**Background**
Police dive teams, harbour engineers and dam owners have to look at places where a diver is slow, costly or at risk. They need a compact, tethered underwater inspection vehicle that two people can carry to the water and fly from a control case. We build about 40 a year, each to a single customer's order. We are a machine shop for plastics and light alloys with a small assembly bench. No piece can repay a mould or die of its own, and one fitter builds each vehicle. It is a premium product: reliability and repair count for more than the last saving.

**Goals**
- Work at 300 m, in sea or fresh water of 0 to 20 °C, sealed to IP68. It floats level and almost weightless in either.
- Push at least 100 N ahead, 50 N sideways and 80 N vertically.
- Send live 1080p pictures from ahead and astern. Each view turns at least 40° left, right, up and down.
- Throw at least 3,500 lm ahead.
- A flooded thruster or lamp must not flood the electronics, and a leak must raise an alarm.
- A failed thruster comes off whole with hand tools, without cutting or gluing.

**Constraints**
- Fits a case of 900 x 600 x 450 mm inside, with the tether unplugged.
- At most 25 kg in air.
- The existing control case supplies 384 V DC, and the vehicle may draw 1,000 W. The 15 mm tether has two power cores, an earth and one data pair.
- It is lifted from the water by hand or hook, with 400 N upward.
- An outside lead that snags may be pulled with 100 N without leaving its connector.

The designer's answer:

**What 300 m and 400 N ask for**

At 300 m the sea presses with 1,025 × 9.81 × 300 = 3.0 MPa. That load sizes the hull, domes, thruster cans and shaft seals. The 400 N lift sizes the handle and its joint. Thrust loads are small beside these, so thruster mounts are sized by sealing and handling.

**One tube as hull and frame**

A pressure bottle inside an open frame needs a second structure and clamps between the two. I make the hull the frame, and fasten arms, handle, float and skids to it.

An aluminium tube of equal buckling strength needs only about 5 mm of wall and is lighter. But every arm then needs a weld or a sealed screw. PVC arms cement onto a PVC tube, and only six blind screw holes enter the wall. The price is poor heat flow, which the stern has to solve.

The tube is 6 inch schedule 120 pipe, 168.3 mm outside and bored to 140, so its wall is 14.15 mm. As a long tube it buckles at E/(4(1−ν²)) × (t/R)³ = 847 × (14.15/77.1)³ = 5.2 MPa. An 11 mm wall gives 2.3 MPa by the same formula, below the sea's pressure. The deepest milled seat is under the handle's feet, where 8.5 mm remains. If the cemented feet carried nothing, the hoop stress there would be 3.0 × 84.15/8.5 = 30 MPa.

The acrylic domes have an outside radius of 75 mm and an 8 mm wall. Each stands on its whole foot inside its O-ring: 55 kN on 3,760 mm² is 15 MPa.

**How many thrusters, and at what angle**

A ducted 78 mm propeller should give 33 N at 4,100 rpm. Two pushing ahead give 66 N, which misses 100 N. Four level ones, splayed, also push sideways:

- at 20°: 124 N ahead, 45 N sideways, too little sideways
- at 45°: 93 N ahead, too little ahead
- at 30°: 4 × 33 × cos 30° = 114 N ahead and 66 N sideways

Two upright thrusters lift 66 N, also too little. Three lift 99 N, if they push as hard in reverse, and control pitch: a pair at the bow and one at the tail. That makes seven.

The propeller takes 0.18 N m, and seals and bearing about 0.02 more. The direct-drive brushless motor is rated at 0.23 N m, so no reducer is needed. The sea pushes the 6 mm shaft inward with about 85 N and the propeller adds 33. One 626 bearing of hardened stainless carries this: along its axis it may take a quarter of its static rating of about 0.9 kN, or 225 N. Two lip seals rated for 35 bar, with grease between them, keep out the sea's 30.

**A thruster that unplugs**

Gluing the cans into their arms is cheap and stiff, but a failed one would have to be sawn off. Instead each can has a stub that plugs into its arm, with two O-rings on the six that open into the hull. A threaded tube runs inward, and a nut draws the can into its saddle. PVC shrinks in cold water, so a disc spring under the nut, tightened to about 1.4 kN, keeps up the pull. Epoxy fills the stub round the wires, so a flooded can stops there.

The tail thruster hangs on a bent 5 mm aluminium bracket and has its own wet plug, so it comes away without opening the hull.

**Getting heat out of a plastic hull**

The rear closure is an aluminium cap whose rim lies in the sea. The 384 to 24 V converter is screwed to it and loses 840 × 0.03 = 25 W. The driver modules press gap pads onto an aluminium tray that ends at the same cap. Cap, tray, boards and both camera heads form one chassis, wired on the bench and slid in from the stern. Each motor's 22 W crosses a greased land into its can.

**Looking round inside a dome**

Both axes cross at the dome's centre, so the optics don't change as the camera turns. A 13 g servo tilts the cradle directly. Camera and cradle weigh under 0.1 kg, with their centre less than 40 mm ahead of the axis, so they need at most 0.1 × 9.81 × 0.04 = 0.04 N m, against 0.06 rated and 0.18 peak. Another servo pans the yoke through 24 and 36 teeth: 0.18 × 1.5 = 0.27 N m, or about 0.25 after losses. Its potentiometer is the only angle sensor, so backlash shows in the pan angle.

**Making 40 a year without moulds**

- Hull, side arms, handle and pads are PVC, turned or milled, then cemented.
- Cans, cones and caps are turned 6061, anodised against the sea.
- Saddles, keepers and camera mounts are printed in PA12, where curves and pockets cost nothing extra.
- Propellers are investment-cast bronze from printed patterns, which need no die; 280 a year would take long to mill. Ducts are printed in tough resin and painted.
- Tray, end plate and tail bracket are laser-cut 5052; tray and bracket are then bent.

Motors, servos, bearings, seals, cameras, LEDs, converter, driver modules, wet connectors and fasteners are bought.

**Leads outside and in**

Power and data enter through separate wet connectors on the hull's shoulders. Their contacts differ, so no plug fits another's place. A keeper on two M3 screws stands behind each plug. A rope takes the tether's pull to a shackle on the handle. Inside, the leads fold to and fro beside two loom plugs, so the chassis slides out far enough to part them.

**Order of building and repair**

The PVC pieces are cemented first, then connectors fitted through the empty hull. Each thruster is built and leak-tested on the bench; the six side ones are pushed into their arms and secured from inside. Lamps, chassis, domes and skids follow, then tail unit and float.

For service, six screws, one keeper and one plug free the float and tail thruster. Six more screws free the chassis. A hull thruster then needs one nut, reached through the nearer end of the hull, and its crimped contacts drawn from the loom plug.

**Check against the brief**

- Depth and IP68: to be tested under pressure, in water of 0 and of 20 °C. The handle's mortises and the arm holes are the places to watch, and PVC creeps under long load. The tube's wall needs a modulus of at least 2.9 × 3.0/5.2 = 1.7 GPa, so the longest dive has to be worked out from creep data before release.
- Level and almost weightless: to be tested. Eight 0.11 kg weights slide on rods in the skids. Five come off in fresh water.
- Thrust: 114 N ahead, 66 N sideways and 99 N vertically by estimate; to be tested. Sideways thrust needs half the level propellers in reverse; vertical thrust needs the tail's going up and the bow pair's going down. The vehicle balances at its weights, 191 mm behind the bow pair and 315 mm ahead of the tail thruster, so to rise level the tail's must give 80 × 191/506 = 30 N in reverse. About the same point the forward level pair has levers of 185 mm and the aft pair 253 mm. To go sideways without turning, a forward one must give 50/(2 × sin 30°) × 253/438 = 29 N in reverse.
- Pictures and travel: travel met, ±45° on both axes at both ends for the 40° asked, provided the pan servo turns 45 × 36/24 = 68° each way; its order has to say so. Both cameras give 1080p; two live streams over the one data pair are to be tested. The tail thruster hides much of the rear view straight astern, so that camera works tilted down or panned aside. Will that do for the buyer? A clear view means moving the tail thruster, and float and trim with it.
- Light: met, 2 × 2,200 = 4,400 lm at the LEDs, and about 4,000 through windows that pass 92 %; 3,500 are asked.
- Flooding and alarm: to be tested. Wire ways are potted, and there are leak probes in every can, in the hull and in both lamps. The potting keeps a lamp's leak from the hull's probe, so without its own it would raise no alarm: a probe ring lies behind each window. The port ring has two contacts of its own in the loom plug, linked inside the socket to the port bow thruster's probe. The starboard plug has none free: four thrusters take 20 of its 24, the lamp two and the data pair two. So that ring shares the tail thruster's probe contacts, which stay in place when that thruster comes off. An alarm from either of these two thrusters can therefore mean the lamp.
- Thruster removal: met, with hand tools. For the six on the hull the chassis must come out first, and for the front four the front dome comes off too, which is the cost of hiding the nuts inside. Caps of the forward pair lie close behind the bow arms and are opened on the bench.
- Case: met, 798 x 505 x 332 mm, or about 380 high over the looped leads, in 900 x 600 x 450.
- Mass: met, 20.4 kg of the 25 allowed.
- Power: met by estimate. Seven motors at 108 W take 756 W, and everything together about 870 W from the tether. The driver may boost some thrusters, never all. A boost to 6.7 A adds 24 × 2.2 = 53 W, so with all seven running a third one would pass 1,000 W; the control board must stop at two.
- Lift: met. The grip sees 400 × 86/4 = 8.6 N m, about 4.5 MPa, and the cement under the feet about 0.3 MPa. With the hook in the shackle, the rear foot takes nearly all: 400/844 = 0.5 MPa. Its mortise's walls alone, about 110 x 5 mm, would see 0.7 MPa in shear. Cured PVC cement bears about 6, and PVC itself about 50.
- Snagged lead: to be tested. The keeper's screws see 50 N each, but the plug's boot is unproven.
- Cost: not costed.

design.py (build123d, millimetres) builds the pieces and their assembly, and ends with product, the parts list, where each made piece names the folder of its shop programs. Its other words: bodies: what moves as one, the first standing still; joins: how the copies of a body hold; joints: a tree, each at 0 in the pose drawn; couples: gears, screws, belts and cables; cables: drawn only; order: each copy with the way it comes from, and how far; show: about six seconds of the product at work; yearly: how many are made in a year; spec: the ratings, loads, sizes and flows of such a product; drives: what moves each axis; balances: it walks, flies, swims or balances. Part 1 of 4:

FILE: design.py
"""Tethered inspection vehicle with seven thrusters. y runs aft from the face of the front dome ring, x to port."""
import math

from build123d import *


AXIS_Z = 190  # hull axis above the floor; heights below count from this axis
GLUE = 0.05  # bond line
PLUG_GRIP = 0.02  # electric plugs are this tight in their sockets

# ---------------------------------------------------------------- threads and seals
PITCH = {2: 0.4, 2.5: 0.45, 3: 0.5, 4: 0.7, 5: 0.8, 6: 1, 8: 1.25, 10: 1.5}
CLEAR = {2: 2.4, 2.5: 2.9, 3: 3.4, 4: 4.5, 5: 5.5, 6: 6.6, 10: 10.2}
SINK_D, NARROW_SINK_D = 6.5, 6  # for M3 cap screws: DIN 974-1, and DIN 74 K where a wall, a seal's groove or a pilot lies close by
PILOT = {2.2: 1.7, 2.9: 2.3}  # for thread-forming screws in nylon
GLAND_W, GLAND_DEPTH = 2.7, 1.55  # groove for a 2 mm cord
PORT_RING, LAMP_RING, CAN_RING = 12, 23, 39  # bores of the O-rings with a 2 mm cord
PORT_D, PORT_HEAD, PORT_STEM = 10, 20, 15  # M10 ports with a face seal

# ---------------------------------------------------------------- hull
LENGTH = 486  # between the faces of the two dome rings
HULL_R = 168.3 / 2  # 6 inch schedule 120 pipe
HULL_BORE_R = 70  # bored right through, just past the largest bore that such pipe has
RING_R, RING_T, COLLAR_END, COLLAR_BORE_R = 90, 13, 33, 66
TUBE_END, SPIGOT_R = 23, 79  # the tube's ends reach into the collars
RING_SCREW_R, RING_SCREWS, RING_SINK, RING_SINK_D, RING_TAP = 84, 6, 4.2, 7.5, 13
DOME_R, DOME_WALL, FLANGE_R, FLANGE_Y, DOME_FLARE = 75, 8, 80, 6, 0.7
DOME_GROOVE_W, DOME_GROOVE_DEPTH = 3.4, 2
DOME_RING, DOME_CORD = 152.07, 2.62  # AS568-163; inside it the dome's whole foot carries 55 kN at 300 m, 15 MPa
HULL_OUTSIDE = [(SPIGOT_R - 1, TUBE_END), (SPIGOT_R, TUBE_END + 1), (SPIGOT_R, COLLAR_END), (HULL_R, COLLAR_END)]
HULL_INSIDE = [(HULL_BORE_R + 0.9, TUBE_END), (HULL_BORE_R, TUBE_END + 2.5)]  # leads the stern cap's O-ring in
COLLAR_OUTSIDE = [(RING_R - 1, COLLAR_END), (RING_R, COLLAR_END - 1), (RING_R, RING_T + 0.3), (RING_R - 0.3, RING_T)]
COLLAR_SOCKET = [(SPIGOT_R + 0.6, COLLAR_END), (SPIGOT_R + GLUE, COLLAR_END - 0.6), (SPIGOT_R + GLUE, TUBE_END)]
COLLAR_INSIDE = [*COLLAR_SOCKET, (COLLAR_BORE_R, TUBE_END), (COLLAR_BORE_R, RING_T + 0.5), (COLLAR_BORE_R + 0.5, RING_T)]
RING_OUTSIDE = [(RING_R - 0.3, RING_T), (RING_R, RING_T - 0.3), (RING_R, 1.2), (RING_R - 1.2, 0, 1.2)]
RING_INSIDE = [(FLANGE_R + 0.6, RING_T), (FLANGE_R + 0.3, RING_T - 0.3), (FLANGE_R + 0.3, FLANGE_Y), (DOME_R + 1.5, FLANGE_Y), (DOME_R + 0.6, FLANGE_Y - 0.9), (DOME_R + 0.6, 0)]

# ---------------------------------------------------------------- stern cap: carries the chassis, and the converter's heat into the water; z runs forward from the rear ring's face
FRAME_BACK, FLOOR_T, CUP_R, CUP_BORE_R = 59, 6, 68.5, 64.5
LAND_R, LAND_END, STERN_SINK = HULL_BORE_R - 0.1, 37, 5.5
STERN_RING, STERN_CORD, STERN_GROOVE_R, STERN_GROOVE_Z, STERN_GROOVE_W = 132.94, 3.53, 67.2, 29, 4.7  # AS568-252
FLOOR = FRAME_BACK + FLOOR_T
STERN_COLLAR_OUTSIDE = [*COLLAR_OUTSIDE[:2], (RING_R, TUBE_END)]
STERN_OUTSIDE = [(CUP_R - 0.5, FLOOR), (CUP_R, FLOOR - 0.5), (CUP_R, LAND_END + 3), (LAND_R, LAND_END), (LAND_R, TUBE_END), (RING_R - 0.3, TUBE_END), (RING_R, TUBE_END - 0.3), *COLLAR_OUTSIDE[2:]]
STERN_INSIDE = [(CUP_BORE_R + 0.5, RING_T), (CUP_BORE_R, RING_T + 0.5), (CUP_BORE_R, FRAME_BACK)]

# ---------------------------------------------------------------- thruster: z runs from the can's propeller end to its cap, the arm lies at -x
CAN_R, CAN_L = 50.8 / 2, 89  # 2 inch tube
CAN_BORE_R, CAP_THREAD = 21.5, 45  # M45 x 1
MOUTH_R, MOUTH_Z = 22, 7.9  # the cone's O-ring passes the screw holes unsqueezed
PLUG_R, NECK_R = CAN_BORE_R - 0.05, MOUTH_R - 0.05  # spigots of cap and cone
GROOVE_R = CAN_BORE_R - GLAND_DEPTH - 0.05
NIPPLE_Z, LEVEL_NIPPLE_Z = 36, 52  # upright and level cans
NIPPLE_D, NIPPLE_L, NIPPLE_BORE, NIPPLE_SLOT = 10, 12, 6.6, 2  # M10 x 1, set in thread sealant, flush with the bore
CONE_SCREW_Z, CONE_TAP, CONE_L, CONE_TIP_R, CONE_TOP = 6, 6, 34, 14, 18.7
CONE_GROOVE_Z, CAP_GROOVE_Z, CAP_END, CAP_THREAD_Z, RELIEF = 9.2, 77.8, 76.3, 83, 1.6
CAP_RIM, CAP_TOP, CAP_FLAT_R, CAP_HOLLOW_R = CAN_L + 4.5, CAN_L + 10, 10, 17
VENT_D, VENT_RING, VENT_SEAT_R, VENT_SEAT_DEPTH = 8, 8, 6, 1.15
INNER_SEAL, OUTER_SEAL, SEAL_Z = (16, 5), (19, 7), -19.5  # outside and width; the inner one bears on a web, and grease fills the room between
SEAL_STEP_Z, BACKUP_D, BACKUP_T = SEAL_Z - INNER_SEAL[1] - 0.5, OUTER_SEAL[0] - 0.3, 1.5  # the outer one bears on a ring, and that on a step
BEARING_626, BEARING_Z = (6, 19, 6, 10.2), -13  # bore, outside, width, inner ring
MOTOR_D, MOTOR_L, MOTOR_Z, MOTOR_BOSS, MOTOR_SCREW_R = 36, 54, 19, 13, 12.5
MOTOR_SOCKET_X, MOTOR_SOCKET, MOTOR_PLUG_NOSE = 11, (6, 14, 5), (4, 12, 3)  # on the motor's rear face
HEAT_LAND_R, HEAT_LAND = MOTOR_D / 2 + 0.15, (19.5, 30.5)  # thermal grease in this gap leads the motor's 22 W into the can
MOTOR_SHAFT, MOTOR_FLAT, MOTOR_SHAFT_END = 5, 2, 1
MOUNT_R, MOUNT_Z, MOUNT_SINK, LOCK_Z, DIMPLE_D, DIMPLE = 17, 12, 3.2, 15, 3.1, 1
SHAFT_R, SHAFT_HEAD_R, SHAFT_TOP, SOCKET_END, SHAFT_SET_Z, KEY_HOLE = 3, 6, 13.5, -1.5, 7, 4
TRACK_R, TRACK_Z = 2.97, -17  # 15 um of chrome bring the seals' track to 5.97, and the bearing slips over it
PROBE_RING, PROBE_PAD_R, PROBE_CORE = (7.4, 14.8, 0.8), 5.6, 0.8  # bore, outside, thickness; it lies right behind the inner seal
PROBE_STRIP, STRIP_R = (5, 10, 1.2), 11.9  # a second probe, on the low side of the motor's rear face
PROBE_ANGLE, PROBE_R, PROBE_WAY, PROBE_ROOM, KEYWAY_R, CONE_RIM = 45, 12.5, 3, 2, 20.5, 2  # its wires' way through cone, mount and can
CLIP_GROOVE_R, CLIP_SLOT, CLIP_T = 2.85, 0.8, 0.7  # DIN 471, 6 x 0.7
PIN_Z, PIN_D, PIN_L, SHAFT_THREAD_Z, SHAFT_END = -39, 2, 12, -59.5, -68.5
HUB_R, HUB_TOP, HUB_END, HUB_BORE, HUB_SLOT = 7, -37, -60, 6, 2.4
BLADE_Z, PROP_PITCH = -52, 48  # 33 N at 4100 rpm and 0.18 N m; seals and bearing take 0.02 N m more
BLADE = [(4.5, 10, 2.8), (12, 17, 2.5), (20, 24, 2.2), (27, 26, 2), (33, 22, 1.8), (37, 14, 1.7), (39, 5, 1.6)]  # radius, chord, thickness
ROD_D, ROD_Z, ROD_FROM, ROD_TO, ROD_ANGLE, ROD_TAP, ROD_HOLE = 4, -26, 11, 48.5, 65, 6, 4.05
ROD_SPOT_D, ROD_SPOT_R = 5, 17  # each rod's hole starts square in a spot face, which its epoxy fills
DUCT_TOP, DUCT_END, DUCT_R, DUCT_END_R, THROAT_R, THROAT_Z, LIP_R, DUCT_SEAT = -17, -71, 55.5, 44, 41, -48, 1.7, 51.9
NOSE_Z = BEARING_Z + BEARING_626[2]
SEAT_R = BEARING_626[1] / 2

CAN_OUTSIDE = [(CAN_R - 0.3, CAN_L), (CAN_R, CAN_L - 0.3), (CAN_R, 0.3), (CAN_R - 0.3, 0)]
CAN_RELIEF_Z = CAP_THREAD_Z - 0.4
CAN_MOUTH = [(MOUTH_R + 0.4, 0), (MOUTH_R, 1), (MOUTH_R, MOUTH_Z), (CAN_BORE_R, MOUTH_Z + 1.2)]  # leads the O-ring in
CAN_LAND_FRONT = [(CAN_BORE_R, HEAT_LAND[0]), (HEAT_LAND_R + 1, HEAT_LAND[0]), (HEAT_LAND_R, HEAT_LAND[0] + 1)]
CAN_LAND_BACK = [(CAN_BORE_R, HEAT_LAND[1]), (HEAT_LAND_R + 0.5, HEAT_LAND[1]), (HEAT_LAND_R, HEAT_LAND[1] - 0.5)]
CAN_NECK = [(CAN_BORE_R + 0.5, CAN_RELIEF_Z), (CAN_BORE_R, CAN_RELIEF_Z - 1.3)]
CAP_SPIGOT = [(PLUG_R - 0.5, CAP_END), (PLUG_R, CAP_END + 0.5), (PLUG_R, CAP_THREAD_Z), (CAP_THREAD / 2, CAP_THREAD_Z + 1),
              (CAP_THREAD / 2, CAN_L), (CAN_R - 0.3, CAN_L), (CAN_R, CAN_L + 0.3), (CAN_R, CAP_RIM)]
CAP_CROWN = [(CAP_FLAT_R, CAP_TOP), (CAN_R, CAP_RIM)]
CAP_HOLLOW = [(CAP_HOLLOW_R + 1, CAP_END), (CAP_HOLLOW_R, CAP_END + 1), (CAP_HOLLOW_R, CAN_L)]
CONE_SPIGOT = [(PLUG_R - 0.8, CONE_TOP), (PLUG_R, CONE_TOP - 0.8), (PLUG_R, MOUTH_Z + 0.5), (NECK_R, MOUTH_Z), (NECK_R, 0), (CAN_R - 0.3, 0), (CAN_R, -0.3), (CAN_R, -6)]
CONE_BULGE = 90
CONE_NOSE = [(CONE_TIP_R - 1, -CONE_L), (CONE_TIP_R + 0.4, 1 - CONE_L), (CAN_R, -6, -CONE_BULGE)]
CONE_INSIDE = [(MOUNT_R + CONE_RIM, CONE_TOP), (MOUNT_R, CONE_TOP - CONE_RIM), (MOUNT_R, MOUNT_Z - 0.5), (SEAT_R + 0.5, MOUNT_Z - 0.5), (SEAT_R, MOUNT_Z - 1),
               (SEAT_R, BEARING_Z), (7.5, BEARING_Z), (7.5, BEARING_Z - 3.5)]
CONE_SEAL_BORE = [(OUTER_SEAL[0] / 2 + 0.3, -CONE_L), (OUTER_SEAL[0] / 2, 0.5 - CONE_L), (OUTER_SEAL[0] / 2, SEAL_STEP_Z),
                  (INNER_SEAL[0] / 2 + 0.2, SEAL_STEP_Z), (INNER_SEAL[0] / 2, SEAL_STEP_Z + 0.5), (INNER_SEAL[0] / 2, SEAL_Z)]
WEB_D, WEB_Z = 7, CONE_INSIDE[-1][1]
MOUNT_OUTSIDE = [(SEAT_R - 0.45, NOSE_Z), (SEAT_R - 0.05, NOSE_Z + 0.4), (SEAT_R - 0.05, MOUNT_Z), (MOUNT_R - 0.43, MOUNT_Z), (MOUNT_R - 0.03, MOUNT_Z + 0.4), (MOUNT_R - 0.03, MOTOR_Z)]
MOUNT_BORE = MOTOR_BOSS + 0.05
SHAFT_OUTSIDE = [(1.9, SHAFT_END), (2.5, SHAFT_END + 0.6), (2.5, SHAFT_THREAD_Z), (TRACK_R, SHAFT_THREAD_Z + 1.5), (TRACK_R, TRACK_Z), (SHAFT_R, TRACK_Z + 1), (SHAFT_R, NOSE_Z),
                 (4.5, NOSE_Z), (4.5, NOSE_Z + 2), (SHAFT_HEAD_R, NOSE_Z + 3.5), (SHAFT_HEAD_R, SHAFT_TOP - 0.4), (SHAFT_HEAD_R - 0.4, SHAFT_TOP)]
ROD_OUTSIDE = [(ROD_D / 2 - 0.3, ROD_FROM), (ROD_D / 2, ROD_FROM + 0.3), (ROD_D / 2, ROD_TO)]
NIPPLE_OUTSIDE = [(NIPPLE_D / 2 - 0.6, 0), (NIPPLE_D / 2, 0.6), (NIPPLE_D / 2, NIPPLE_L)]

# ---------------------------------------------------------------- stubs: z runs from the knee along the arm, toward the hull
# Each can plugs into its arm by a stub, with two O-rings on all but the tail's; a nut inside the hull, or on the bracket at the tail, draws it into its saddle through a disc spring
KNEE, STUB_FACE = 35.5, 26  # from the can's axis
STUB_D, STUB_END, STUB_BORE, STUB_TAP, DRAW_TAP = 22, 20, 7, 8, 11
STUB_R, STUB_RING, STUB_GROOVES, STUB_GROOVE_R = STUB_D / 2 - 0.05, 18, (3, 10), STUB_D / 2 - GLAND_DEPTH - 0.05
STUB_OUTSIDE = [(STUB_R - 0.8, STUB_END), (STUB_R, STUB_END - 0.8), (STUB_R, -STUB_END)]
STUB_MOUTH_D, STUB_LEAD_IN, STUB_FLOOR, SADDLE_R = 23.5, (-2, -0.7), STUB_END + 1, CAN_R + 0.03  # the O-rings pass the saddle's edge unsqueezed
DRAW_BORE, DRAW_HOLE, DRAW_OUT, DRAW_L = 7.5, 10.5, 9.5, {"bow": 50, "forward": 50, "aft": 100, "tail": 35}  # threaded tubes M10 x 1
DRAW_WASHER, DISC, DISC_FITTED = (10.5, 20, 2), (10.2, 20, 1.1), 1.2  # ISO 7089 M10; DIN 2093 A 20, 1.55 high when free: its 1.4 kN outlast the arm's 0.12 of shrinking in cold water

# ---------------------------------------------------------------- arms
ARM_W, ARM_H, ARM_EDGE, ARM_SEAT = 70, 40, 5, 81.5
ARM_SPIGOT_D, ARM_SPIGOT_L = 26, 10
BOW_X, BOW_Y, FORWARD_Y, AFT_Y, SADDLE_LIP = 158, 84, 190, 417, 16.5
SIDE_X, FORWARD_CAN_Y, AFT_CAN_Y, SPLAY = 179, 215, 471, 30
TAIL_Y, TAIL_Z, TAIL_W, TAIL_LIP, TAIL_REACH, TAIL_SCREWS, TAIL_TAP = 590, 70, 50, 8, 66, (33, 22), 13  # tail arm
BRACKET_T, BRACKET_BEND, BRACKET_FROM, BRACKET_REACH, BRACKET_RELIEF = 5, 6.5, 390, 100, 5  # an angle from the float seat to the tail arm
BRACKET_BOLT_Y, BRACKET_BOLT_Z, BRACKET_TAP, BRACKET_SCREW_X, BRACKET_SCREW_Y = (398, 418, 438), 86, 17, 92, (500, 545)  # into the seat; into the float

# ---------------------------------------------------------------- lamps: z points forward from the arm's face
LAMP_X, LAMP_W, LAMP_H, LAMP_L, LAMP_CORNER, WINDOW_T, WASHER_T = 122, 44, 32, 17, 3, 5, 0.5
WINDOW_SCREWS, WINDOW_HOLE, WINDOW_TAP, LAMP_SCREW_X, LAMP_SINK, LAMP_TAP = (36, 20), 3.6, 7, 18, 3.5, 9
LED_POCKET_D, LED_DEPTH, LED_SCREW_Y, LED_TAP, LAMP_WIRE_X, LAMP_WIRE_D = 20, 5, 7.3, 4.5, -7, 4.5
LED_TURN, LED_CHIP, LAMP_CORE, LAMP_CORE_PITCH = 40, 10.4, 1.1, 1.6
LAMP_PROBE_BORE, LAMP_PROBE_T, LAMP_PROBE_Z, LAMP_PROBE_X, PROBE_CORE_PITCH = 15.5, 0.8, 3.3, 1.2, 1.1  # a ring just above the LED's screws; its two cores run beside the LED's
LAMP_WAY_Y = 65  # its wires run to the hull ahead of the stub

# ---------------------------------------------------------------- connector blocks: z points out of the hull
SHOULDER, BLOCK_SEAT, BLOCK_FROM, BLOCK_TO, BLOCK_W, BLOCK_H = 45, 81, 49, 172, 44, 30
BLOCK_SCREWS, BLOCK_SINK, BLOCK_TAP, STEM_Y = [(16.5, 57), (-16.5, 164)], 10, 6, 72
SOCKET_W, SOCKET_H, SOCKET_TO, SOCKET_CORNER, PLUG_TO, BOOT_TO, BOOT_R = 22, 18, 83, 2.5, 115, 134, 7.5
KEEPER_W, KEEPER_L, KEEPER_SCREW_X, KEEPER_TAP = 32, 9, 12, 7.5  # a cradle under each boot stops its plug from pulling off
KEEPER_Y, KEEPER_H, KEEPER_SINK = PLUG_TO + 0.1 + KEEPER_L / 2, SOCKET_H / 2, 3.2
SOCKET_SINK, RECESS_CORNER = 2.5, 3  # each bulkhead connector lies in a recess that keeps it from turning
STEM_WASHER_D, STEM_WASHER_T, STEM_END_R = 22, 3, 60.5  # its stem passes a plain hole, and a nut draws it down
TAIL_PORT_ANGLE, TAIL_PORT_Y, TAIL_PORT_SEAT = -115, 320, 82  # ahead of the aft arm and below it, with room to draw the plug
CONTACTS = {"power": (4, [(-5.5, 5.5), (5.5, 5.5), (0, 12.5)]),  # diameter and places; no plug enters another's connector, or its own upside down
            "data": (2.5, [(-7.5, 13), (-2.5, 13), (2.5, 13), (7.5, 13), (0, 5)]),
            "tail": (3, [(-7, 4.5), (0, 4.5), (7, 4.5), (-3.5, 10.5), (3.5, 10.5)])}

# ---------------------------------------------------------------- handle, ports, float
PAD_SEAT, VENT_Y, DEPTH_Y = 83, 190, 380  # flats for the two ports in the keel
HANDLE_FROM, HANDLE_TO, HANDLE_TOP, HANDLE_W, GRIP_FROM, GRIP_TO, GRIP_Z = 180, 326, 142, 25, 205, 291, 119
HANDLE_CORNER, GRIP_CORNER, HANDLE_EDGE = 20, 9, 6
HANDLE_FOOT = 78.5  # both feet are cemented into blind mortises
SHACKLE_Y, SHACKLE_Z, SHACKLE_R, SHACKLE_LEG, SHACKLE_WIRE, SHACKLE_HOLE = 303, 130, 16, 26, 6, 6.5
LINK_ANGLE, LINK_L, LINK_R = 32, 50, 9.5
FLOAT_FROM, FLOAT_TO, FLOAT_FRONT, FLOAT_BACK, FLOAT_CORNER, FLOAT_Z, FLOAT_TOP = 346, 661, 99, 132, 68, 66, 111
FLOAT_EDGE, FLOAT_LOWER_EDGE, FLOAT_HOLE_R, FLOAT_BOLT = 8, 3, 58, (-48, 383)
FLOAT_SADDLE_R, FLOAT_RELIEF_R, FLOAT_RELIEF, FLOAT_BLEND = HULL_R + 0.15, RING_R + 2, (LENGTH - COLLAR_END, LENGTH), 8
SEAT_W, SEAT_L, SEAT_Y, SEAT_TOP, SEAT_TAP = 46, 78, 407, 95, 19.5
POCKET_CORNER, SLOT_W = 7, 15
FLOAT_POCKETS = [(SEAT_W / 2 - TAIL_REACH, SEAT_Y, SEAT_W + 2 * POCKET_CORNER, SEAT_L + 0.4),  # x, y, width, length: for the seat, for the bracket, and to let their air out
                 (1 - TAIL_REACH - SLOT_W / 2, (BRACKET_FROM + TAIL_Y + TAIL_W / 2) / 2, SLOT_W, TAIL_Y + TAIL_W / 2 - BRACKET_FROM + 2 * POCKET_CORNER), (-TAIL_REACH + 2, TAIL_Y, 30, SLOT_W)]
INSERT_D, INSERT_L = 12, 20

# ---------------------------------------------------------------- skids
SKID_R, SKID_BORE_R = 48.3 / 2, 40.4 / 2  # 1 1/2 inch schedule 40 pipe, whose bore runs from 39.9 to 40.9
SKID_SOCKET_R, SKID_SOCKET_L = 20.6, 24  # both ends are bored for the caps
SKID_X, SKID_Z, SKID_FROM, SKID_TO = 82, SKID_R - AXIS_Z, -105, 635
THUMB_Y, FLOOD_Y, DRAIN_Y, FLOOD_D, CAP_STRAIGHT, CAP_SPIGOT_L, THUMB_TAP = -95, -53, 583, 12, 5, 22, 12
AIR_Y, AIR_D = 608, 6  # lets the air out ahead of the rear cap
LEG_Y, LEG_W, LEG_T, LEG_LEAN, LEG_KNEE_X, FOOT_WRAP, LEG_EDGE = (64, 435), 32, 9, 30, 68, 52, 2.5
KEEL_W, KEEL_Z, LEG_SCREW_Y, LEG_SCREW_Z = 20, -95, 8, -101  # the saddles' screws end in pads that are cemented under the hull
RIVET_NUT_BODY, RIVET_NUT_HEAD, RIVET_NUT_HT, RIVET_NUT_L, RIVET_NUT_TL, RIVET_NUT_NECK = 6, 9, 1, 11, 4.5, 4.7  # as set
WEIGHT_R, WEIGHT_L, WEIGHT_END_R, WEIGHT_CONE = 15, 30, 7.5, 10  # the cones ride past the rivet nuts
WEIGHTS, BALLAST_Y = (6, 2), 275  # port and starboard, for the sea; in fresh water five come off
BALLAST_Z, BALLAST_ROD, BALLAST_THREAD, BALLAST_TAP = WEIGHT_R - SKID_BORE_R + 0.05, 700, 12, 13.5  # the rod pulls out with the front cap
NUTS = {5: (8, 4.7, 1.5), 6: (10, 5.2, 1.8), 10: (16, 5, 0)}  # across flats, height, nylon collar
SKID_CAP_BALL = [(0, -CAP_STRAIGHT - SKID_R), (SKID_R, -CAP_STRAIGHT, -SKID_R), (SKID_R, 0)]
SKID_SOCKET = [(SKID_SOCKET_R + 0.5, 0), (SKID_SOCKET_R, 0.5), (SKID_SOCKET_R, SKID_SOCKET_L), (SKID_BORE_R - 0.3, SKID_SOCKET_L + 2)]
SKID_CAP_SPIGOT = [(SKID_SOCKET_R - 1.1, CAP_SPIGOT_L), (SKID_SOCKET_R - 0.1, CAP_SPIGOT_L - 1), (SKID_SOCKET_R - 0.1, 0), (SKID_R, 0)]
WEIGHT_OUTSIDE = [(WEIGHT_END_R, WEIGHT_L), (WEIGHT_R, WEIGHT_L - WEIGHT_CONE), (WEIGHT_R, WEIGHT_CONE), (WEIGHT_END_R, 0)]

# ---------------------------------------------------------------- tray and boards
SHEET_T, TRAY_W, TRAY_Z, TRAY_FOOT, TRAY_BEND, PLATE_R = 3, 96, -20, -45, 3, HULL_BORE_R - 0.6  # the end plate rides in the bore, which closes by 0.45 at depth
TRAY_FROM, TRAY_TO, TRAY_NOTCH, TRAY_NOTCH_L = FRAME_BACK + SHEET_T, LENGTH - FLOOR, 24, 12
PLATE_NOTCHES = [(30, 102, 54), (172, 188, 60), (233, 330, 54)]  # from, to, radius: they pass the hull's leads, nuts and ports
PLATE_SCREW, SLEEVE_Z, SLEEVE_D, SLEEVE_BORE, FRAME_SCREWS, FRAME_SINK_D = (38, -37), -37, 20, 15, (-15, 42), 6.5
CLINCH = {3: (4.2, 6.3, 1.5), 4: (5.4, 7.9, 2)}  # hole, body, height
STANDOFF_L, BOARD_T, BOARD_HOLE, BOARD_CORNER = 10, 1.6, 3.2, 3
DRIVER_Y, DRIVER_SIZE, DRIVER_HOLES = (118, 211), (92, 90), (82, 80)
CONTROL_Y, CONTROL_SIZE, CONTROL_HOLES = 326, (86, 140), (76, 100)
CONVERTER_Z, CONVERTER_SIZE, CONVERTER_HOLES, TERMINAL_X, TERMINAL_H = 20, (111, 36, 10), (102, 26), 39, 16
FUSE_Z, FUSE_SIZE, FUSE_HOLES, EAR_T = 49, (44, 18, 18), 52, 3
LOOM_X, LOOM_Y, LOOM_SIZE, LOOM_PLUG_L, LOOM_HOLES = 28, 340, (36, 18, 20), 22, [(-8, -22), (8, -22)]
LOOM_NOSES = [(30, 12, 8), (24, 15, 8)]  # port and starboard: neither plug enters the other's socket
MODULE_X, MODULE_Y, MODULE_SIZE, MODULE_HOLES = 20, 123, (34, 70, 16), 80
MOTOR_PLUGS = [(39, -18), (-39, -18), (39, 18), (-39, 18)]  # on the driver board
ESC_X, ESC_SIZE, GAP_PAD = 23.5, (15.2, 20.3, 5.4), (15, 20, 2)  # the motor modules hang under it, and squeeze their pads onto the tray by a fifth
DRIVER_POWER, DRIVER_BUS = (0, 38), (0, -39)
CONTROL_PLUGS = {"power": (0, -62), "modem": (34, -63), "switch": (-34, -63),
                 "front lamp 1": (-37, -37), "front lamp 2": (37, -37), "front pan": (-37, -24), "front tilt": (37, -24), "front bus": (-37, -7), "aft bus": (37, -7),
                 "depth": (-37, 11), "leak": (37, 11), "rear pan": (-37, 25), "rear tilt": (37, 25), "ring": (37, 38)}
RING_BOARD_D, RING_BOARD_BORE, RING_BOARD_SCREW, RING_BOARD_HOLE, RING_WIRE_Y = 46, 19, 16.5, 2.4, -20

# ---------------------------------------------------------------- camera head: origin at the dome's centre, looking along -y
BEARING_623, BOSS_D, LIP_D, PIVOT_HOLE = (3, 10, 4, 5.2), 5.2, 7.4, 3.1
PRINTED_SEAT = 9.9  # the pivot bearings' seats are reamed from this to H7
HEAT_SET_D, HEAT_SET_L = 4, 4  # M3 inserts for the pivot screws
CRADLE_W, CRADLE_H, CRADLE_FRONT, CRADLE_BACK, CRADLE_ROOM, CRADLE_WALL, CHEEK_R = 52, 48, -37, -18, 42, 5, 9
CAMERA_Y, CAMERA_SIZE, CAMERA_HOLES, LENS_D, LENS_TIP = -28, 38, 34, 17, -57
YOKE_IN, YOKE_OUT, YOKE_ROOM, YOKE_TOP, YOKE_DEPTH, PEG_X, PEG_D = 27, 32.5, 44, 48, 18, 10, 3
MODULE, GEAR_TEETH, PINION_TEETH, GEAR_W, BACKLASH, GEAR_Z = 1, 36, 24, 5, 0.15, YOKE_TOP + 0.5
PINION_Y = MODULE * (GEAR_TEETH + PINION_TEETH) / 2
GEAR_HUB, GEAR_BORE, PINION_BORE, PINION_SOCKET = 5.2, 3.1, 4.7, 2.5  # the servo's spline bites into the pinion
ARM_T, SHELF_T, FRAME_W, FRAME_Y, BRIDGE_SCREW_X = 5.5, 7.5, 36, 52, 11
BRIDGE_Z, FOOT_Z = GEAR_Z + GEAR_W + 1, -YOKE_TOP - 1
SERVO_CASE, SERVO_UP, SERVO_DOWN, SERVO_AX, SERVO_EARS, SERVO_EAR_T, SERVO_HOLES = (22.8, 12.2), 6.8, 15.9, 6.1, 32.3, 2.5, (-19.2, 8.6)  # 13 g micro servo
SERVO_COLLAR, SERVO_TOP, SPLINE_D, HORN_L, HORN_W, HORN_TOP = SERVO_UP + 4, SERVO_UP + 7, 4.8, 14, 5, SERVO_UP + 8.2
SERVO_MID = SERVO_AX - SERVO_CASE[0] / 2
PAN_SERVO_Z, TILT_SERVO_X = GEAR_Z + PINION_SOCKET - SERVO_TOP, -38

BASE = (Align.CENTER, Align.CENTER, Align.MIN)
HANG = (Align.CENTER, Align.CENTER, Align.MAX)
SIDES = (1, -1)


# ================================================================ places
def facing(origin, z_dir, x_dir=None):
    return Location(Plane(origin, x_dir=x_dir, z_dir=z_dir))


def at(place, x=0, y=0, z=0):
    return [round(v, 3) for v in (place * Pos(x, y, z)).position]


def way(place, x=0, y=0, z=0):
    return [round(v, 6) for v in (place * Pos(x, y, z)).position - place.position]


def radial(angle, r, z):
    """On a thruster, r from its axis, with z pointing outward."""
    return Rot(0, 0, angle) * Pos(r, 0, z) * Rot(0, 90, 0)


def on_hull(angle, y, r):
    """On the hull, at an angle from the top toward port, with z pointing outward."""
    return Rot(0, angle, 0) * Pos(0, y, r)


def sin(degrees):
    return math.sin(math.radians(degrees))


def cos(degrees):
    return math.cos(math.radians(degrees))


HULL = Pos(0, 0, AXIS_Z)
FLIP, ALONG = Rot(180, 0, 0), Rot(-90, 0, 0)  # z downward; z aft
ENDS = [HULL, HULL * Pos(0, LENGTH, 0) * Rot(0, 0, 180)]
FLANKS = [HULL, HULL * Rot(0, 180, 0)]  # port, starboard
BOW_CAN = Pos(BOW_X, BOW_Y, -NIPPLE_Z)
FORWARD_CAN = facing((SIDE_X, FORWARD_CAN_Y, 0), (-sin(SPLAY), -cos(SPLAY), 0), (cos(SPLAY), -sin(SPLAY), 0))
AFT_CAN = facing((SIDE_X, AFT_CAN_Y, 0), (sin(SPLAY), -cos(SPLAY), 0), (cos(SPLAY), sin(SPLAY), 0))
TAIL_CAN = Pos(0, TAIL_Y, TAIL_Z) * FLIP
THRUSTERS = [HULL * BOW_CAN, HULL * Pos(-BOW_X, BOW_Y, -NIPPLE_Z) * Rot(0, 0, 180), *[f * can for can in (FORWARD_CAN, AFT_CAN) for f in FLANKS], HULL * TAIL_CAN]
ARMS = {"bow": (BOW_Y, BOW_CAN, 0), "forward": (FORWARD_Y, FORWARD_CAN, SADDLE_LIP), "aft": (AFT_Y, AFT_CAN, SADDLE_LIP)}
NIPPLES_Z = [*[LEVEL_NIPPLE_Z if lip else NIPPLE_Z for _, _, lip in ARMS.values() for _ in FLANKS], NIPPLE_Z]
KNEES = {name: at(can, -KNEE, 0, z) for (name, (_, can, _)), z in zip(ARMS.items(), NIPPLES_Z[::2])}
ARM_STUBS = {name: facing(KNEES[name], (-1, 0, 0), (0, math.copysign(1, way(can, x=1)[1]), 0)) for name, (_, can, _) in ARMS.items()}
TAIL_STUB = facing((-KNEE, 0, 0), (-1, 0, 0), (0, 1, 0))  # on the tail arm
TAIL_ARM_Z = TAIL_Z - NIPPLE_Z
TAIL_ARM = Pos(0, TAIL_Y, TAIL_ARM_Z)
STUBS = [*[f * stub for stub in ARM_STUBS.values() for f in FLANKS], HULL * TAIL_ARM * TAIL_STUB]
ROD_ANGLES = [ROD_ANGLE + 90 * k for k in range(4)]
CROSS = (90, 270)  # the cone's screws lie square to the arm
PROBE_HOLE = Rot(0, 0, PROBE_ANGLE) * Pos(PROBE_R, 0)
LAMP = facing((LAMP_X, BOW_Y - ARM_W / 2, 0), (0, -1, 0), (1, 0, 0))
LAMPS = [f * LAMP for f in FLANKS]
WINDOW_HOLES = [(a * WINDOW_SCREWS[0] / 2, b * WINDOW_SCREWS[1] / 2) for a in SIDES for b in SIDES]
BLOCKS = [HULL * on_hull(s * SHOULDER, 0, BLOCK_SEAT) for s in SIDES]
RING_HOLES, STERN_HOLES = ([(RING_SCREW_R * cos(a), RING_SCREW_R * sin(a)) for a in range(first, 360, 360 // RING_SCREWS)] for first in (0, 180 // RING_SCREWS))
VENT_PORT, DEPTH_PORT = (on_hull(180, y, PAD_SEAT) for y in (VENT_Y, DEPTH_Y))
TAIL_BLOCK = on_hull(TAIL_PORT_ANGLE, TAIL_PORT_Y - STEM_Y, TAIL_PORT_SEAT + SOCKET_SINK)
SOCKETS = [*[b * Pos(0, 0, BLOCK_H) for b in BLOCKS], HULL * TAIL_BLOCK]  # power, data and tail connector
STEMS = [HULL * on_hull(angle, y, HULL_BORE_R - STEM_WASHER_T) for angle, y in ((SHOULDER, STEM_Y), (-SHOULDER, STEM_Y), (TAIL_PORT_ANGLE, TAIL_PORT_Y))]
LONG_STEM, SHORT_STEM = BLOCK_SEAT + BLOCK_H - SOCKET_SINK - STEM_END_R, TAIL_PORT_SEAT - STEM_END_R
TAIL_FACE = facing((-TAIL_REACH, TAIL_Y, TAIL_ARM_Z), (-1, 0, 0), (0, 1, 0))
DRAW_SEATS = [*[f * on_hull(90, knee[1], ARM_SEAT - ARM_SPIGOT_L) * FLIP for knee in KNEES.values() for f in FLANKS], HULL * TAIL_FACE * Pos(0, 0, BRACKET_T)]
KEEPER_SCREWS = [Pos(s * KEEPER_SCREW_X, KEEPER_Y) for s in SIDES]
BRACKET_BOLTS = [facing((-TAIL_REACH, y, BRACKET_BOLT_Z), (-1, 0, 0)) for y in BRACKET_BOLT_Y]
FLOAT_INSERTS = [Pos(-BRACKET_SCREW_X, y, FLOAT_Z) * FLIP for y in BRACKET_SCREW_Y]
HANDLE_FEET = [(HANDLE_FROM, GRIP_FROM), (GRIP_TO, HANDLE_TO)]
FLATS = [*[(90 * s, y - ARM_W / 2 - 0.2, y + ARM_W / 2 + 0.2, ARM_SEAT) for s in SIDES for y, _, _ in ARMS.values()],  # angle, from, to, height
         *[(SHOULDER * s, BLOCK_FROM - 0.2, BLOCK_TO + 0.2, BLOCK_SEAT) for s in SIDES], *[(180, y - 11, y + 11, PAD_SEAT) for y in (VENT_Y, DEPTH_Y)]]
LED_SCREWS = [Rot(0, 0, LED_TURN) * Pos(0, s * LED_SCREW_Y) for s in SIDES]
SKIDS = [HULL * Pos(s * SKID_X, 0, SKID_Z) for s in SIDES]
ROD_SEATS = [k * Pos(0, SKID_FROM + CAP_SPIGOT_L, BALLAST_Z) * ALONG for k in SKIDS]
STACKS = [k * Pos(0, BALLAST_Y - count * WEIGHT_L / 2, BALLAST_Z) * ALONG for k, count in zip(SKIDS, WEIGHTS)]
PAN_SERVO = facing((0, PINION_Y, PAN_SERVO_Z), (0, 0, 1), (0, -1, 0))
TILT_SERVO = facing((TILT_SERVO_X, 0, 0), (1, 0, 0), (0, 0, 1))
PIVOTS = [Pos(0, 0, FOOT_Z) * FLIP, Pos(0, 0, BRIDGE_Z), facing((YOKE_IN, 0, 0), (1, 0, 0))]  # lower pan, upper pan and tilt bearing
PIVOT_INSERTS = [Pos(0, 0, -YOKE_ROOM), Pos(0, 0, GEAR_Z), facing((CRADLE_ROOM / 2, 0, 0), (-1, 0, 0))]
CAMERA_SCREWS = [(a * CAMERA_HOLES / 2, b * CAMERA_HOLES / 2) for a in SIDES for b in SIDES]
RING_BOARD = facing((0, CRADLE_FRONT, 0), (0, -1, 0), (1, 0, 0))
DRIVERS = [Pos(0, y, TRAY_Z - SHEET_T + STANDOFF_L) * Rot(0, 0, turn) for y, turn in zip(DRIVER_Y, (0, 180))]
CONTROL = Pos(0, CONTROL_Y, TRAY_Z - STANDOFF_L) * Rot(0, 180, 0)
CONVERTER, FUSES = (facing((0, TRAY_TO, z), (0, -1, 0), (1, 0, 0)) for z in (CONVERTER_Z, FUSE_Z))
ESCS = [board * Pos(math.copysign(ESC_X, x), y) * FLIP for board in DRIVERS for x, y in MOTOR_PLUGS]
LOOMS = [Pos(s * LOOM_X, LOOM_Y, TRAY_Z) * Rot(0, 0, 180) for s in SIDES]  # their mouths face forward
MODULES = [Pos(-s * MODULE_X, MODULE_Y, TRAY_Z - SHEET_T) * Rot(0, 180, 0) for s in SIDES]  # modem, switch


def corners(size):
    return [(a * size[0] / 2, b * size[1] / 2) for a in SIDES for b in SIDES]


BOARD_POSTS = [board * Pos(x, y) for board, holes in ((DRIVERS[0], DRIVER_HOLES), (DRIVERS[1], DRIVER_HOLES), (CONTROL, CONTROL_HOLES)) for x, y in corners(holes)]
CONVERTER_POSTS = [CONVERTER * Pos(x, y) for x, y in corners(CONVERTER_HOLES)]
FUSE_POSTS = [FUSES * Pos(s * FUSE_HOLES / 2, 0) for s in SIDES]
MODULE_POSTS = [*[m * Pos(0, s * MODULE_HOLES / 2) for m in MODULES for s in SIDES], *[p * Pos(x, y) for p in LOOMS for x, y in LOOM_HOLES]]
STERN = (ENDS[1] * ALONG).inverse() * HULL  # the hull, seen from the stern cap
FRAME_POSTS = [facing((0, TRAY_FROM, z), (0, 1, 0)) for z in FRAME_SCREWS]
PLATE_POSTS = [facing((s * PLATE_SCREW[0], FRAME_BACK, PLATE_SCREW[1]), (0, -1, 0)) for s in SIDES]
DESICCANT, HULL_PROBE = Pos(0, 210, TRAY_Z - SHEET_T) * FLIP, facing((0, TRAY_TO, 3.5 - CUP_R), (0, -1, 0), (0, 0, 1))
SHACKLE = Pos(0, SHACKLE_Y, SHACKLE_Z)
LINK = SHACKLE * Pos(0, SHACKLE_LEG, 0) * Rot(0, 0, -LINK_ANGLE) * Pos(0, SHACKLE_R - SHACKLE_WIRE - 0.02, 0)
ROPE_L, ROPE_TIES = 94, (34, 58, 82)
SPLICE, SPLICE_D, SPLICE_L, TETHER_D = facing((139, 548, 74), (0.36, 0.44, -0.82)), 30, 88, 15


# ================================================================ shared features
def section(points, plane=Plane.XZ):
    """A closed outline; a third number makes an arc of that radius to its point, clockwise if positive."""
    with BuildSketch(plane) as sketch:
        with BuildLine():
            for a, b in zip(points, [*points[1:], points[0][:2]]):
                if a[:2] != b[:2]:
                    RadiusArc(a[:2], b[:2], b[2]) if len(b) > 2 else Line(a[:2], b)
        make_face()
    return sketch.sketch


def drilled(size, depth, pitch=None):
    """Full-diameter depth of the tap drill under a blind thread."""
    return round(depth + 1.6 * (pitch or PITCH[size]), 1)


def tapped(size, depth, pitch=None):
    """A blind thread below each location's z = 0."""
    Cylinder(size / 2, depth, align=HANG, mode=Mode.SUBTRACT)
    Cylinder((size - (pitch or PITCH[size])) / 2, drilled(size, depth, pitch), align=HANG, mode=Mode.SUBTRACT)


def sunk(d, depth):
    Cylinder(d / 2, depth, align=HANG, mode=Mode.SUBTRACT)


def band(r0, r1, z0, z1):
    return [(r0, z0), (r1, z0), (r1, z1), (r0, z1)]


def gland(place, bore, width=GLAND_W, depth=GLAND_DEPTH):
    """The face groove of an O-ring, below z = 0 of its place; the sea presses the ring onto the inner wall."""
    revolve(section(band(bore / 2, bore / 2 + width, -depth, 0), Plane(place * Rot(90, 0, 0))), Axis(place), mode=Mode.SUBTRACT)


# ================================================================ hull
def mortises():
    return [Pos(0, (start + end) / 2, HANDLE_FOOT) * RectangleRounded(HANDLE_W + 2 * GLUE, end - start + 2 * GLUE, HANDLE_EDGE + GLUE) for start, end in HANDLE_FEET]


def recess():
    """Takes a bulkhead connector's body."""
    with BuildSketch(Plane.XY.offset(-SOCKET_SINK)) as plan:
        with Locations((0, (BLOCK_FROM + 1 + SOCKET_TO) / 2)):
            RectangleRounded(SOCKET_W + 0.2, SOCKET_TO - BLOCK_FROM - 1 + 2 * RECESS_CORNER, RECESS_CORNER + 0.1)
    return plan.sketch


def make_hull_tube():
    seats = [*mortises(), TAIL_BLOCK * recess()]
    with BuildPart() as tube:
        rear = [(r, LENGTH - y) for r, y in (*HULL_OUTSIDE[::-1], *HULL_INSIDE)]
        revolve(section([*HULL_OUTSIDE, *rear, *HULL_INSIDE[::-1]], Plane.XY.rotated((0, SHOULDER, 0))), Axis.Y)
        for angle, start, end, height in FLATS:
            with Locations(on_hull(angle, (start + end) / 2, height)):
                Box(60, end - start, 10, align=BASE, mode=Mode.SUBTRACT)
        for seat in seats:
            extrude(seat, 10, mode=Mode.SUBTRACT)
        with Locations(*[on_hull(90 * s, knee[1], ARM_SEAT) for s in SIDES for knee in KNEES.values()]):
            sunk(ARM_SPIGOT_D, 20)
        with Locations(*[on_hull(90 * s, LAMP_WAY_Y, ARM_SEAT) for s in SIDES]):
            sunk(LAMP_WIRE_D, 20)
        with Locations(*[on_hull(SHOULDER * s, 0, BLOCK_SEAT) for s in SIDES]):
            with Locations((0, STEM_Y)):
                sunk(CLEAR[PORT_D], 20)
            with Locations(*BLOCK_SCREWS):
                tapped(3, BLOCK_TAP)
        with Locations(TAIL_BLOCK * Pos(0, STEM_Y)):
            sunk(CLEAR[PORT_D], 20)
        with Locations(*[TAIL_BLOCK * p for p in KEEPER_SCREWS]):
            tapped(3, KEEPER_TAP)
        with Locations(VENT_PORT, DEPTH_PORT):
            sunk(PORT_D, 20)
    return tube.part


def make_collar():
    with BuildPart() as collar:
        revolve(section([*COLLAR_OUTSIDE, *COLLAR_INSIDE[::-1]]), Axis.Z)
        gland(Pos(0, 0, RING_T) * FLIP, DOME_RING, DOME_GROOVE_W, DOME_GROOVE_DEPTH)
        with Locations(*[Pos(x, y, RING_T) * FLIP for x, y in RING_HOLES]):
            tapped(4, RING_TAP)
    return collar.part

def make_stern_collar():
    with BuildPart() as collar:
        revolve(section([*STERN_COLLAR_OUTSIDE, *COLLAR_SOCKET[::-1]]), Axis.Z)
        with Locations(*STERN_HOLES):
            Hole(2)
    return collar.part


def make_stern_cap():
    with BuildPart() as cap:
        revolve(section([(0, FLOOR), *STERN_OUTSIDE, *STERN_INSIDE, (0, FRAME_BACK)]), Axis.Z)
        revolve(section(band(STERN_GROOVE_R, RING_R, STERN_GROOVE_Z, STERN_GROOVE_Z + STERN_GROOVE_W)), Axis.Z, mode=Mode.SUBTRACT)
        gland(Pos(0, 0, RING_T) * FLIP, DOME_RING, DOME_GROOVE_W, DOME_GROOVE_DEPTH)
        for holes, d in ((RING_HOLES, 4), (STERN_HOLES, CLEAR[4])):
            with Locations(*[(x, y, TUBE_END) for x, y in holes]):
                sunk(d, TUBE_END - RING_T)
        for x, z, d in PLATE_HOLES:
            with Locations((x, -z, FLOOR)):
                sunk(d, FLOOR_T)
        with Locations(*[(0, -z, FLOOR) for z in FRAME_SCREWS]):
            sunk(FRAME_SINK_D, FLOOR_T - SHEET_T)
        with Locations(*[STERN * p for p in (*CONVERTER_POSTS, *FUSE_POSTS)]):
            sunk(3, FLOOR_T)
    return cap.part


def clamp_ring(holes, sink):
    with BuildPart() as ring:
        revolve(section([*RING_OUTSIDE, *RING_INSIDE[::-1]]), Axis.Z)
        with Locations(*[Pos(x, y) * FLIP for x, y in holes]):
            CounterBoreHole(CLEAR[4] / 2, RING_SINK_D / 2, sink)
    return ring.part


def make_dome_ring():
    return clamp_ring(RING_HOLES, RING_SINK)


def make_stern_ring():
    """Six screws hold it and the dome on the stern cap; the six between them hold the chassis in the hull."""
    return clamp_ring([*RING_HOLES, *STERN_HOLES], STERN_SINK)


def make_dome():
    inner = DOME_R - DOME_WALL
    with BuildPart() as dome:
        revolve(section([(0, -DOME_R), (DOME_R, 0, -DOME_R), (DOME_R, FLANGE_Y), (FLANGE_R, FLANGE_Y), (FLANGE_R, RING_T), (inner + DOME_FLARE, RING_T), (inner, 0), (0, -inner, inner)]), Axis.Z)
    return dome.part


def arm_can(name):
    """Where the can lies, seen from the middle of the arm's root."""
    y, can, _ = ARMS[name]
    return Pos(-ARM_SEAT, -y, 0) * can


def stub_socket(stub):
    """The bore for a thruster's stub, its lead-in, and the draw tube's hole."""
    mouth, bore, far = STUB_MOUTH_D / 2, STUB_D / 2, max(DRAW_L.values()) + STUB_END
    outline = [(0, -KNEE), (mouth, -KNEE), (mouth, STUB_LEAD_IN[0]), (bore, STUB_LEAD_IN[1]), (bore, STUB_FLOOR), (DRAW_HOLE / 2, STUB_FLOOR), (DRAW_HOLE / 2, far), (0, far)]
    revolve(section(outline, Plane(stub * Rot(90, 0, 0))), Axis(stub), mode=Mode.SUBTRACT)


def stub_arm(name):
    y, _, lip = ARMS[name]
    can, knee_y, own = arm_can(name), KNEES[name][1], Pos(-ARM_SEAT, -y, 0)
    with BuildPart() as arm:
        with BuildSketch(Plane.YZ):
            RectangleRounded(ARM_W, ARM_H, ARM_EDGE)
        extrude(amount=150)
        split(bisect_by=Plane(can * Pos(-lip, 0, 0) * Rot(0, 90, 0)), keep=Keep.BOTTOM)
        with Locations(can * Pos(0, 0, CAN_L / 2)):
            Cylinder(SADDLE_R, 2 * CAN_L, mode=Mode.SUBTRACT)
        with Locations(facing((0, knee_y - y, 0), (-1, 0, 0))):
            Cylinder(ARM_SPIGOT_D / 2 - GLUE, ARM_SPIGOT_L, align=BASE)
        chamfer(arm.faces().sort_by(Axis.X)[0].edges(), 0.8)
        stub_socket(own * ARM_STUBS[name])
        if name == "bow":
            with Locations(facing((0, LAMP_WAY_Y - y, 0), (-1, 0, 0))):
                sunk(LAMP_WIRE_D, LAMP_X + LAMP_WIRE_X + LAMP_WIRE_D / 2 - ARM_SEAT)
            with Locations(own * LAMP):
                with Locations((LAMP_WIRE_X, 0)):
                    sunk(LAMP_WIRE_D, LAMP_WAY_Y - y + ARM_W / 2)
                with GridLocations(2 * LAMP_SCREW_X, 0, 2, 1):
                    tapped(3, LAMP_TAP)
    return arm.part


def make_bow_arm():
    return stub_arm("bow")


def make_forward_arm():
    return stub_arm("forward")


def make_aft_arm():
    return stub_arm("aft")


def make_tail_arm():
    """Its origin lies on the can's axis."""
    with BuildPart() as arm:
        with BuildSketch(Plane.YZ.offset(-TAIL_REACH)):
            RectangleRounded(TAIL_W, ARM_H, ARM_EDGE)
        extrude(amount=TAIL_REACH - TAIL_LIP)
        Cylinder(SADDLE_R, CAN_L, mode=Mode.SUBTRACT)
        stub_socket(TAIL_STUB)
        with Locations(TAIL_ARM.inverse() * TAIL_FACE):
            with GridLocations(*TAIL_SCREWS, 2, 2):
                tapped(5, TAIL_TAP)
    return arm.part


BRACKET_OUTER, FLANGE_TO, BRACKET_TO = BRACKET_BEND + BRACKET_T, TAIL_Y - TAIL_W / 2 - BRACKET_RELIEF, TAIL_Y + TAIL_W / 2
WEB_FOOT = FLOAT_Z + BRACKET_BEND  # where the bend begins
WEB_HOLES = [at(p)[1:] for p in (*BRACKET_BOLTS, *[TAIL_FACE * Pos(x, y) for x, y in corners(TAIL_SCREWS)])]


def bracket_web(foot):
    """In the hull's y and z, with its forward part reaching down to a given foot."""
    drop, low = FLANGE_TO + BRACKET_RELIEF, TAIL_ARM_Z - ARM_H / 2
    with BuildSketch() as web:
        add(section([(BRACKET_FROM, foot), (BRACKET_FROM, SEAT_TOP - 0.5), (BRACKET_TO, SEAT_TOP - 0.5), (BRACKET_TO, low), (drop, low), (drop, WEB_FOOT + 1),
                     (FLANGE_TO, WEB_FOOT + 1, -BRACKET_RELIEF / 2), (FLANGE_TO, foot)], Plane.XY))
        fillet(web.vertices().filter_by(lambda v: not low + 1 < v.Y < SEAT_TOP - 1 and abs(v.Y - foot) > 1), ARM_EDGE)
    return web.sketch


def make_tail_bracket():
    """Carries the tail thruster from the float seat; the float lies on its flange."""
    face, under = -TAIL_REACH, FLOAT_Z - BRACKET_T
    web = Plane.YZ.offset(face) * bracket_web(WEB_FOOT)
    flange = section([(face, WEB_FOOT), (face - BRACKET_OUTER, under, BRACKET_OUTER), (-BRACKET_REACH, under), (-BRACKET_REACH, FLOAT_Z), (face - BRACKET_OUTER, FLOAT_Z),
                      (face - BRACKET_T, WEB_FOOT, -BRACKET_BEND)], Plane.XZ.offset(-BRACKET_FROM))
    with BuildPart() as bracket:
        extrude(web, BRACKET_T, dir=(-1, 0, 0))
        extrude(flange, FLANGE_TO - BRACKET_FROM, dir=(0, 1, 0))
        fillet(bracket.edges().filter_by(Axis.Z).group_by(Axis.X)[0], ARM_EDGE)
        with Locations(*[facing((face, y, z), (1, 0, 0)) for y, z in WEB_HOLES], *[p * FLIP for p in FLOAT_INSERTS]):
            sunk(CLEAR[5], BRACKET_T)
        with Locations(TAIL_FACE * FLIP):
            sunk(DRAW_HOLE, BRACKET_T)
    return bracket.part


def make_connector_block():
    seat = Pos(0, 0, BLOCK_H) * recess()
    with BuildPart() as block:
        with Locations((0, (BLOCK_FROM + BLOCK_TO) / 2)):
            Box(BLOCK_W, BLOCK_TO - BLOCK_FROM, BLOCK_H, align=BASE)
        chamfer(block.edges().group_by(Axis.Z)[-1], 0.6)
        extrude(seat, SOCKET_SINK, mode=Mode.SUBTRACT)
        with Locations((0, STEM_Y, BLOCK_H)):
            sunk(CLEAR[PORT_D], BLOCK_H)
        with Locations(*[(x, y, BLOCK_H) for x, y in BLOCK_SCREWS]):
            CounterBoreHole(CLEAR[3] / 2, SINK_D / 2, BLOCK_SINK)
        with Locations(*[Pos(0, 0, BLOCK_H) * p for p in KEEPER_SCREWS]):
            tapped(3, KEEPER_TAP)
    return block.part


def keeper(on_tube=False):
    """Slides under the boot of a mated plug, up to its shoulder; the tail's has the hull's curve underneath."""
    with BuildPart() as cradle:
        with BuildSketch(Plane.XY.offset(KEEPER_H)):
            with Locations((0, KEEPER_Y)):
                RectangleRounded(KEEPER_W, KEEPER_L, 1.5)
        extrude(amount=-KEEPER_H - (SOCKET_SINK if on_tube else 0))
        with Locations(Pos(0, KEEPER_Y, SOCKET_H / 2) * ALONG):
            Cylinder(BOOT_R + 0.2, KEEPER_L + 2, mode=Mode.SUBTRACT)
        if on_tube:
            with Locations(Pos(0, KEEPER_Y, -TAIL_PORT_SEAT - SOCKET_SINK) * ALONG):
                Cylinder(HULL_R, KEEPER_L + 2, mode=Mode.SUBTRACT)
        with Locations(*[Pos(0, 0, KEEPER_H) * p for p in KEEPER_SCREWS]):
            CounterBoreHole(CLEAR[3] / 2, NARROW_SINK_D / 2, KEEPER_SINK)
    return cradle.part


def make_plug_keeper():
    return keeper()


def make_tail_keeper():
    return keeper(on_tube=True)


def make_stem_washer():
    """Lies in the hull's bore, and gives a connector's nut a flat seat."""
    with BuildPart() as washer:
        Cylinder(STEM_WASHER_D / 2, STEM_WASHER_T + 1, align=BASE)
        with Locations(Pos(0, 0, STEM_WASHER_T - HULL_BORE_R) * ALONG):
            Cylinder(HULL_BORE_R, STEM_WASHER_D + 2, mode=Mode.INTERSECT)
        Hole(PORT_D / 2 + 0.3)
    return washer.part


HANDLE_OUTLINE = [(HANDLE_FROM, HANDLE_FOOT), (HANDLE_FROM, HANDLE_TOP - HANDLE_CORNER), (HANDLE_FROM + HANDLE_CORNER, HANDLE_TOP, HANDLE_CORNER), (HANDLE_TO - HANDLE_CORNER, HANDLE_TOP),
                  (HANDLE_TO, HANDLE_TOP - HANDLE_CORNER, HANDLE_CORNER), (HANDLE_TO, HANDLE_FOOT), (GRIP_TO, HANDLE_FOOT), (GRIP_TO, GRIP_Z - GRIP_CORNER),
                  (GRIP_TO - GRIP_CORNER, GRIP_Z, -GRIP_CORNER), (GRIP_FROM + GRIP_CORNER, GRIP_Z), (GRIP_FROM, GRIP_Z - GRIP_CORNER, -GRIP_CORNER), (GRIP_FROM, HANDLE_FOOT)]


def make_handle():
    with BuildPart() as handle:
        extrude(section(HANDLE_OUTLINE, Plane.YZ), HANDLE_W / 2, both=True)
        fillet([e for side in handle.faces().filter_by(Axis.X) for e in side.edges() if e.center().Z > HANDLE_FOOT + 1], HANDLE_EDGE)
        with Locations(SHACKLE * Rot(0, 90, 0)):
            Cylinder(SHACKLE_HOLE / 2, HANDLE_W, mode=Mode.SUBTRACT)
    return handle.part


def float_outline():
    with BuildSketch() as plan:
        Polygon((-FLOAT_FRONT, FLOAT_FROM), (FLOAT_FRONT, FLOAT_FROM), (FLOAT_BACK, FLOAT_TO), (-FLOAT_BACK, FLOAT_TO), align=None)
        fillet(plan.vertices(), FLOAT_CORNER)
    return plan.sketch


def make_float():
    with BuildPart() as foam:
        extrude(Pos(0, 0, FLOAT_Z) * float_outline(), FLOAT_TOP - FLOAT_Z)
        fillet(foam.edges().group_by(Axis.Z)[-1], FLOAT_EDGE)
        fillet(foam.edges().group_by(Axis.Z)[0], FLOAT_LOWER_EDGE)
        with Locations((0, TAIL_Y, FLOAT_TOP)):
            Hole(FLOAT_HOLE_R)
        fillet(foam.edges().filter_by(GeomType.CIRCLE).group_by(Axis.Z)[-1].filter_by(lambda e: e.is_closed), FLOAT_LOWER_EDGE)
        with Locations(Pos(0, FLOAT_FROM - 1, 0) * ALONG):  # saddle on the hull
            Cylinder(FLOAT_SADDLE_R, TAIL_Y - FLOAT_FROM, align=BASE, mode=Mode.SUBTRACT)
        with BuildSketch():  # room for the rear collar and ring
            with Locations((FLOAT_RELIEF_R - FLOAT_BLEND, sum(FLOAT_RELIEF) / 2)):
                SlotCenterToCenter(FLOAT_RELIEF[1] - FLOAT_RELIEF[0], 2 * FLOAT_BLEND, rotation=90)
        revolve(axis=Axis.Y, mode=Mode.SUBTRACT)
        for x, y, width, length in FLOAT_POCKETS:
            with BuildSketch(Plane.XY.offset(SEAT_TOP)):
                with Locations((x, y)):
                    RectangleRounded(width, length, POCKET_CORNER)
            extrude(amount=FLOAT_Z - SEAT_TOP, mode=Mode.SUBTRACT)
        with Locations((*FLOAT_BOLT, FLOAT_TOP)):
            Hole(INSERT_D / 2 + GLUE)
        with Locations(*FLOAT_INSERTS):
            sunk(INSERT_D + 2 * GLUE, INSERT_L)
    return foam.part


def on_tube(x, side=1):
    """A point of the bond line on the hull, above or below its axis."""
    return x, side * math.sqrt((HULL_R + GLUE) ** 2 - x**2)


SEAT_OUTLINE = [on_tube(-TAIL_REACH), (-TAIL_REACH, SEAT_TOP), (SEAT_W - TAIL_REACH, SEAT_TOP), on_tube(SEAT_W - TAIL_REACH), (*on_tube(-TAIL_REACH), -HULL_R - GLUE)]
KEEL_OUTLINE = [on_tube(KEEL_W / 2, -1), (KEEL_W / 2, KEEL_Z), (-KEEL_W / 2, KEEL_Z), on_tube(-KEEL_W / 2, -1), (*on_tube(KEEL_W / 2, -1), -HULL_R - GLUE)]


def make_float_seat():
    with BuildPart() as seat:
        extrude(section(SEAT_OUTLINE, Plane.XZ.offset(-SEAT_Y)), SEAT_L / 2, both=True)
        with Locations((*FLOAT_BOLT, SEAT_TOP)):
            tapped(6, SEAT_TAP)
        with Locations(*BRACKET_BOLTS):
            tapped(5, BRACKET_TAP)
    return seat.part


def make_keel_pad():
    with BuildPart() as pad:
        extrude(section(KEEL_OUTLINE), LEG_W / 2, both=True)
        with GridLocations(0, 2 * LEG_SCREW_Y, 1, 2):
            Hole(2.5, -2 * KEEL_Z)
    return pad.part
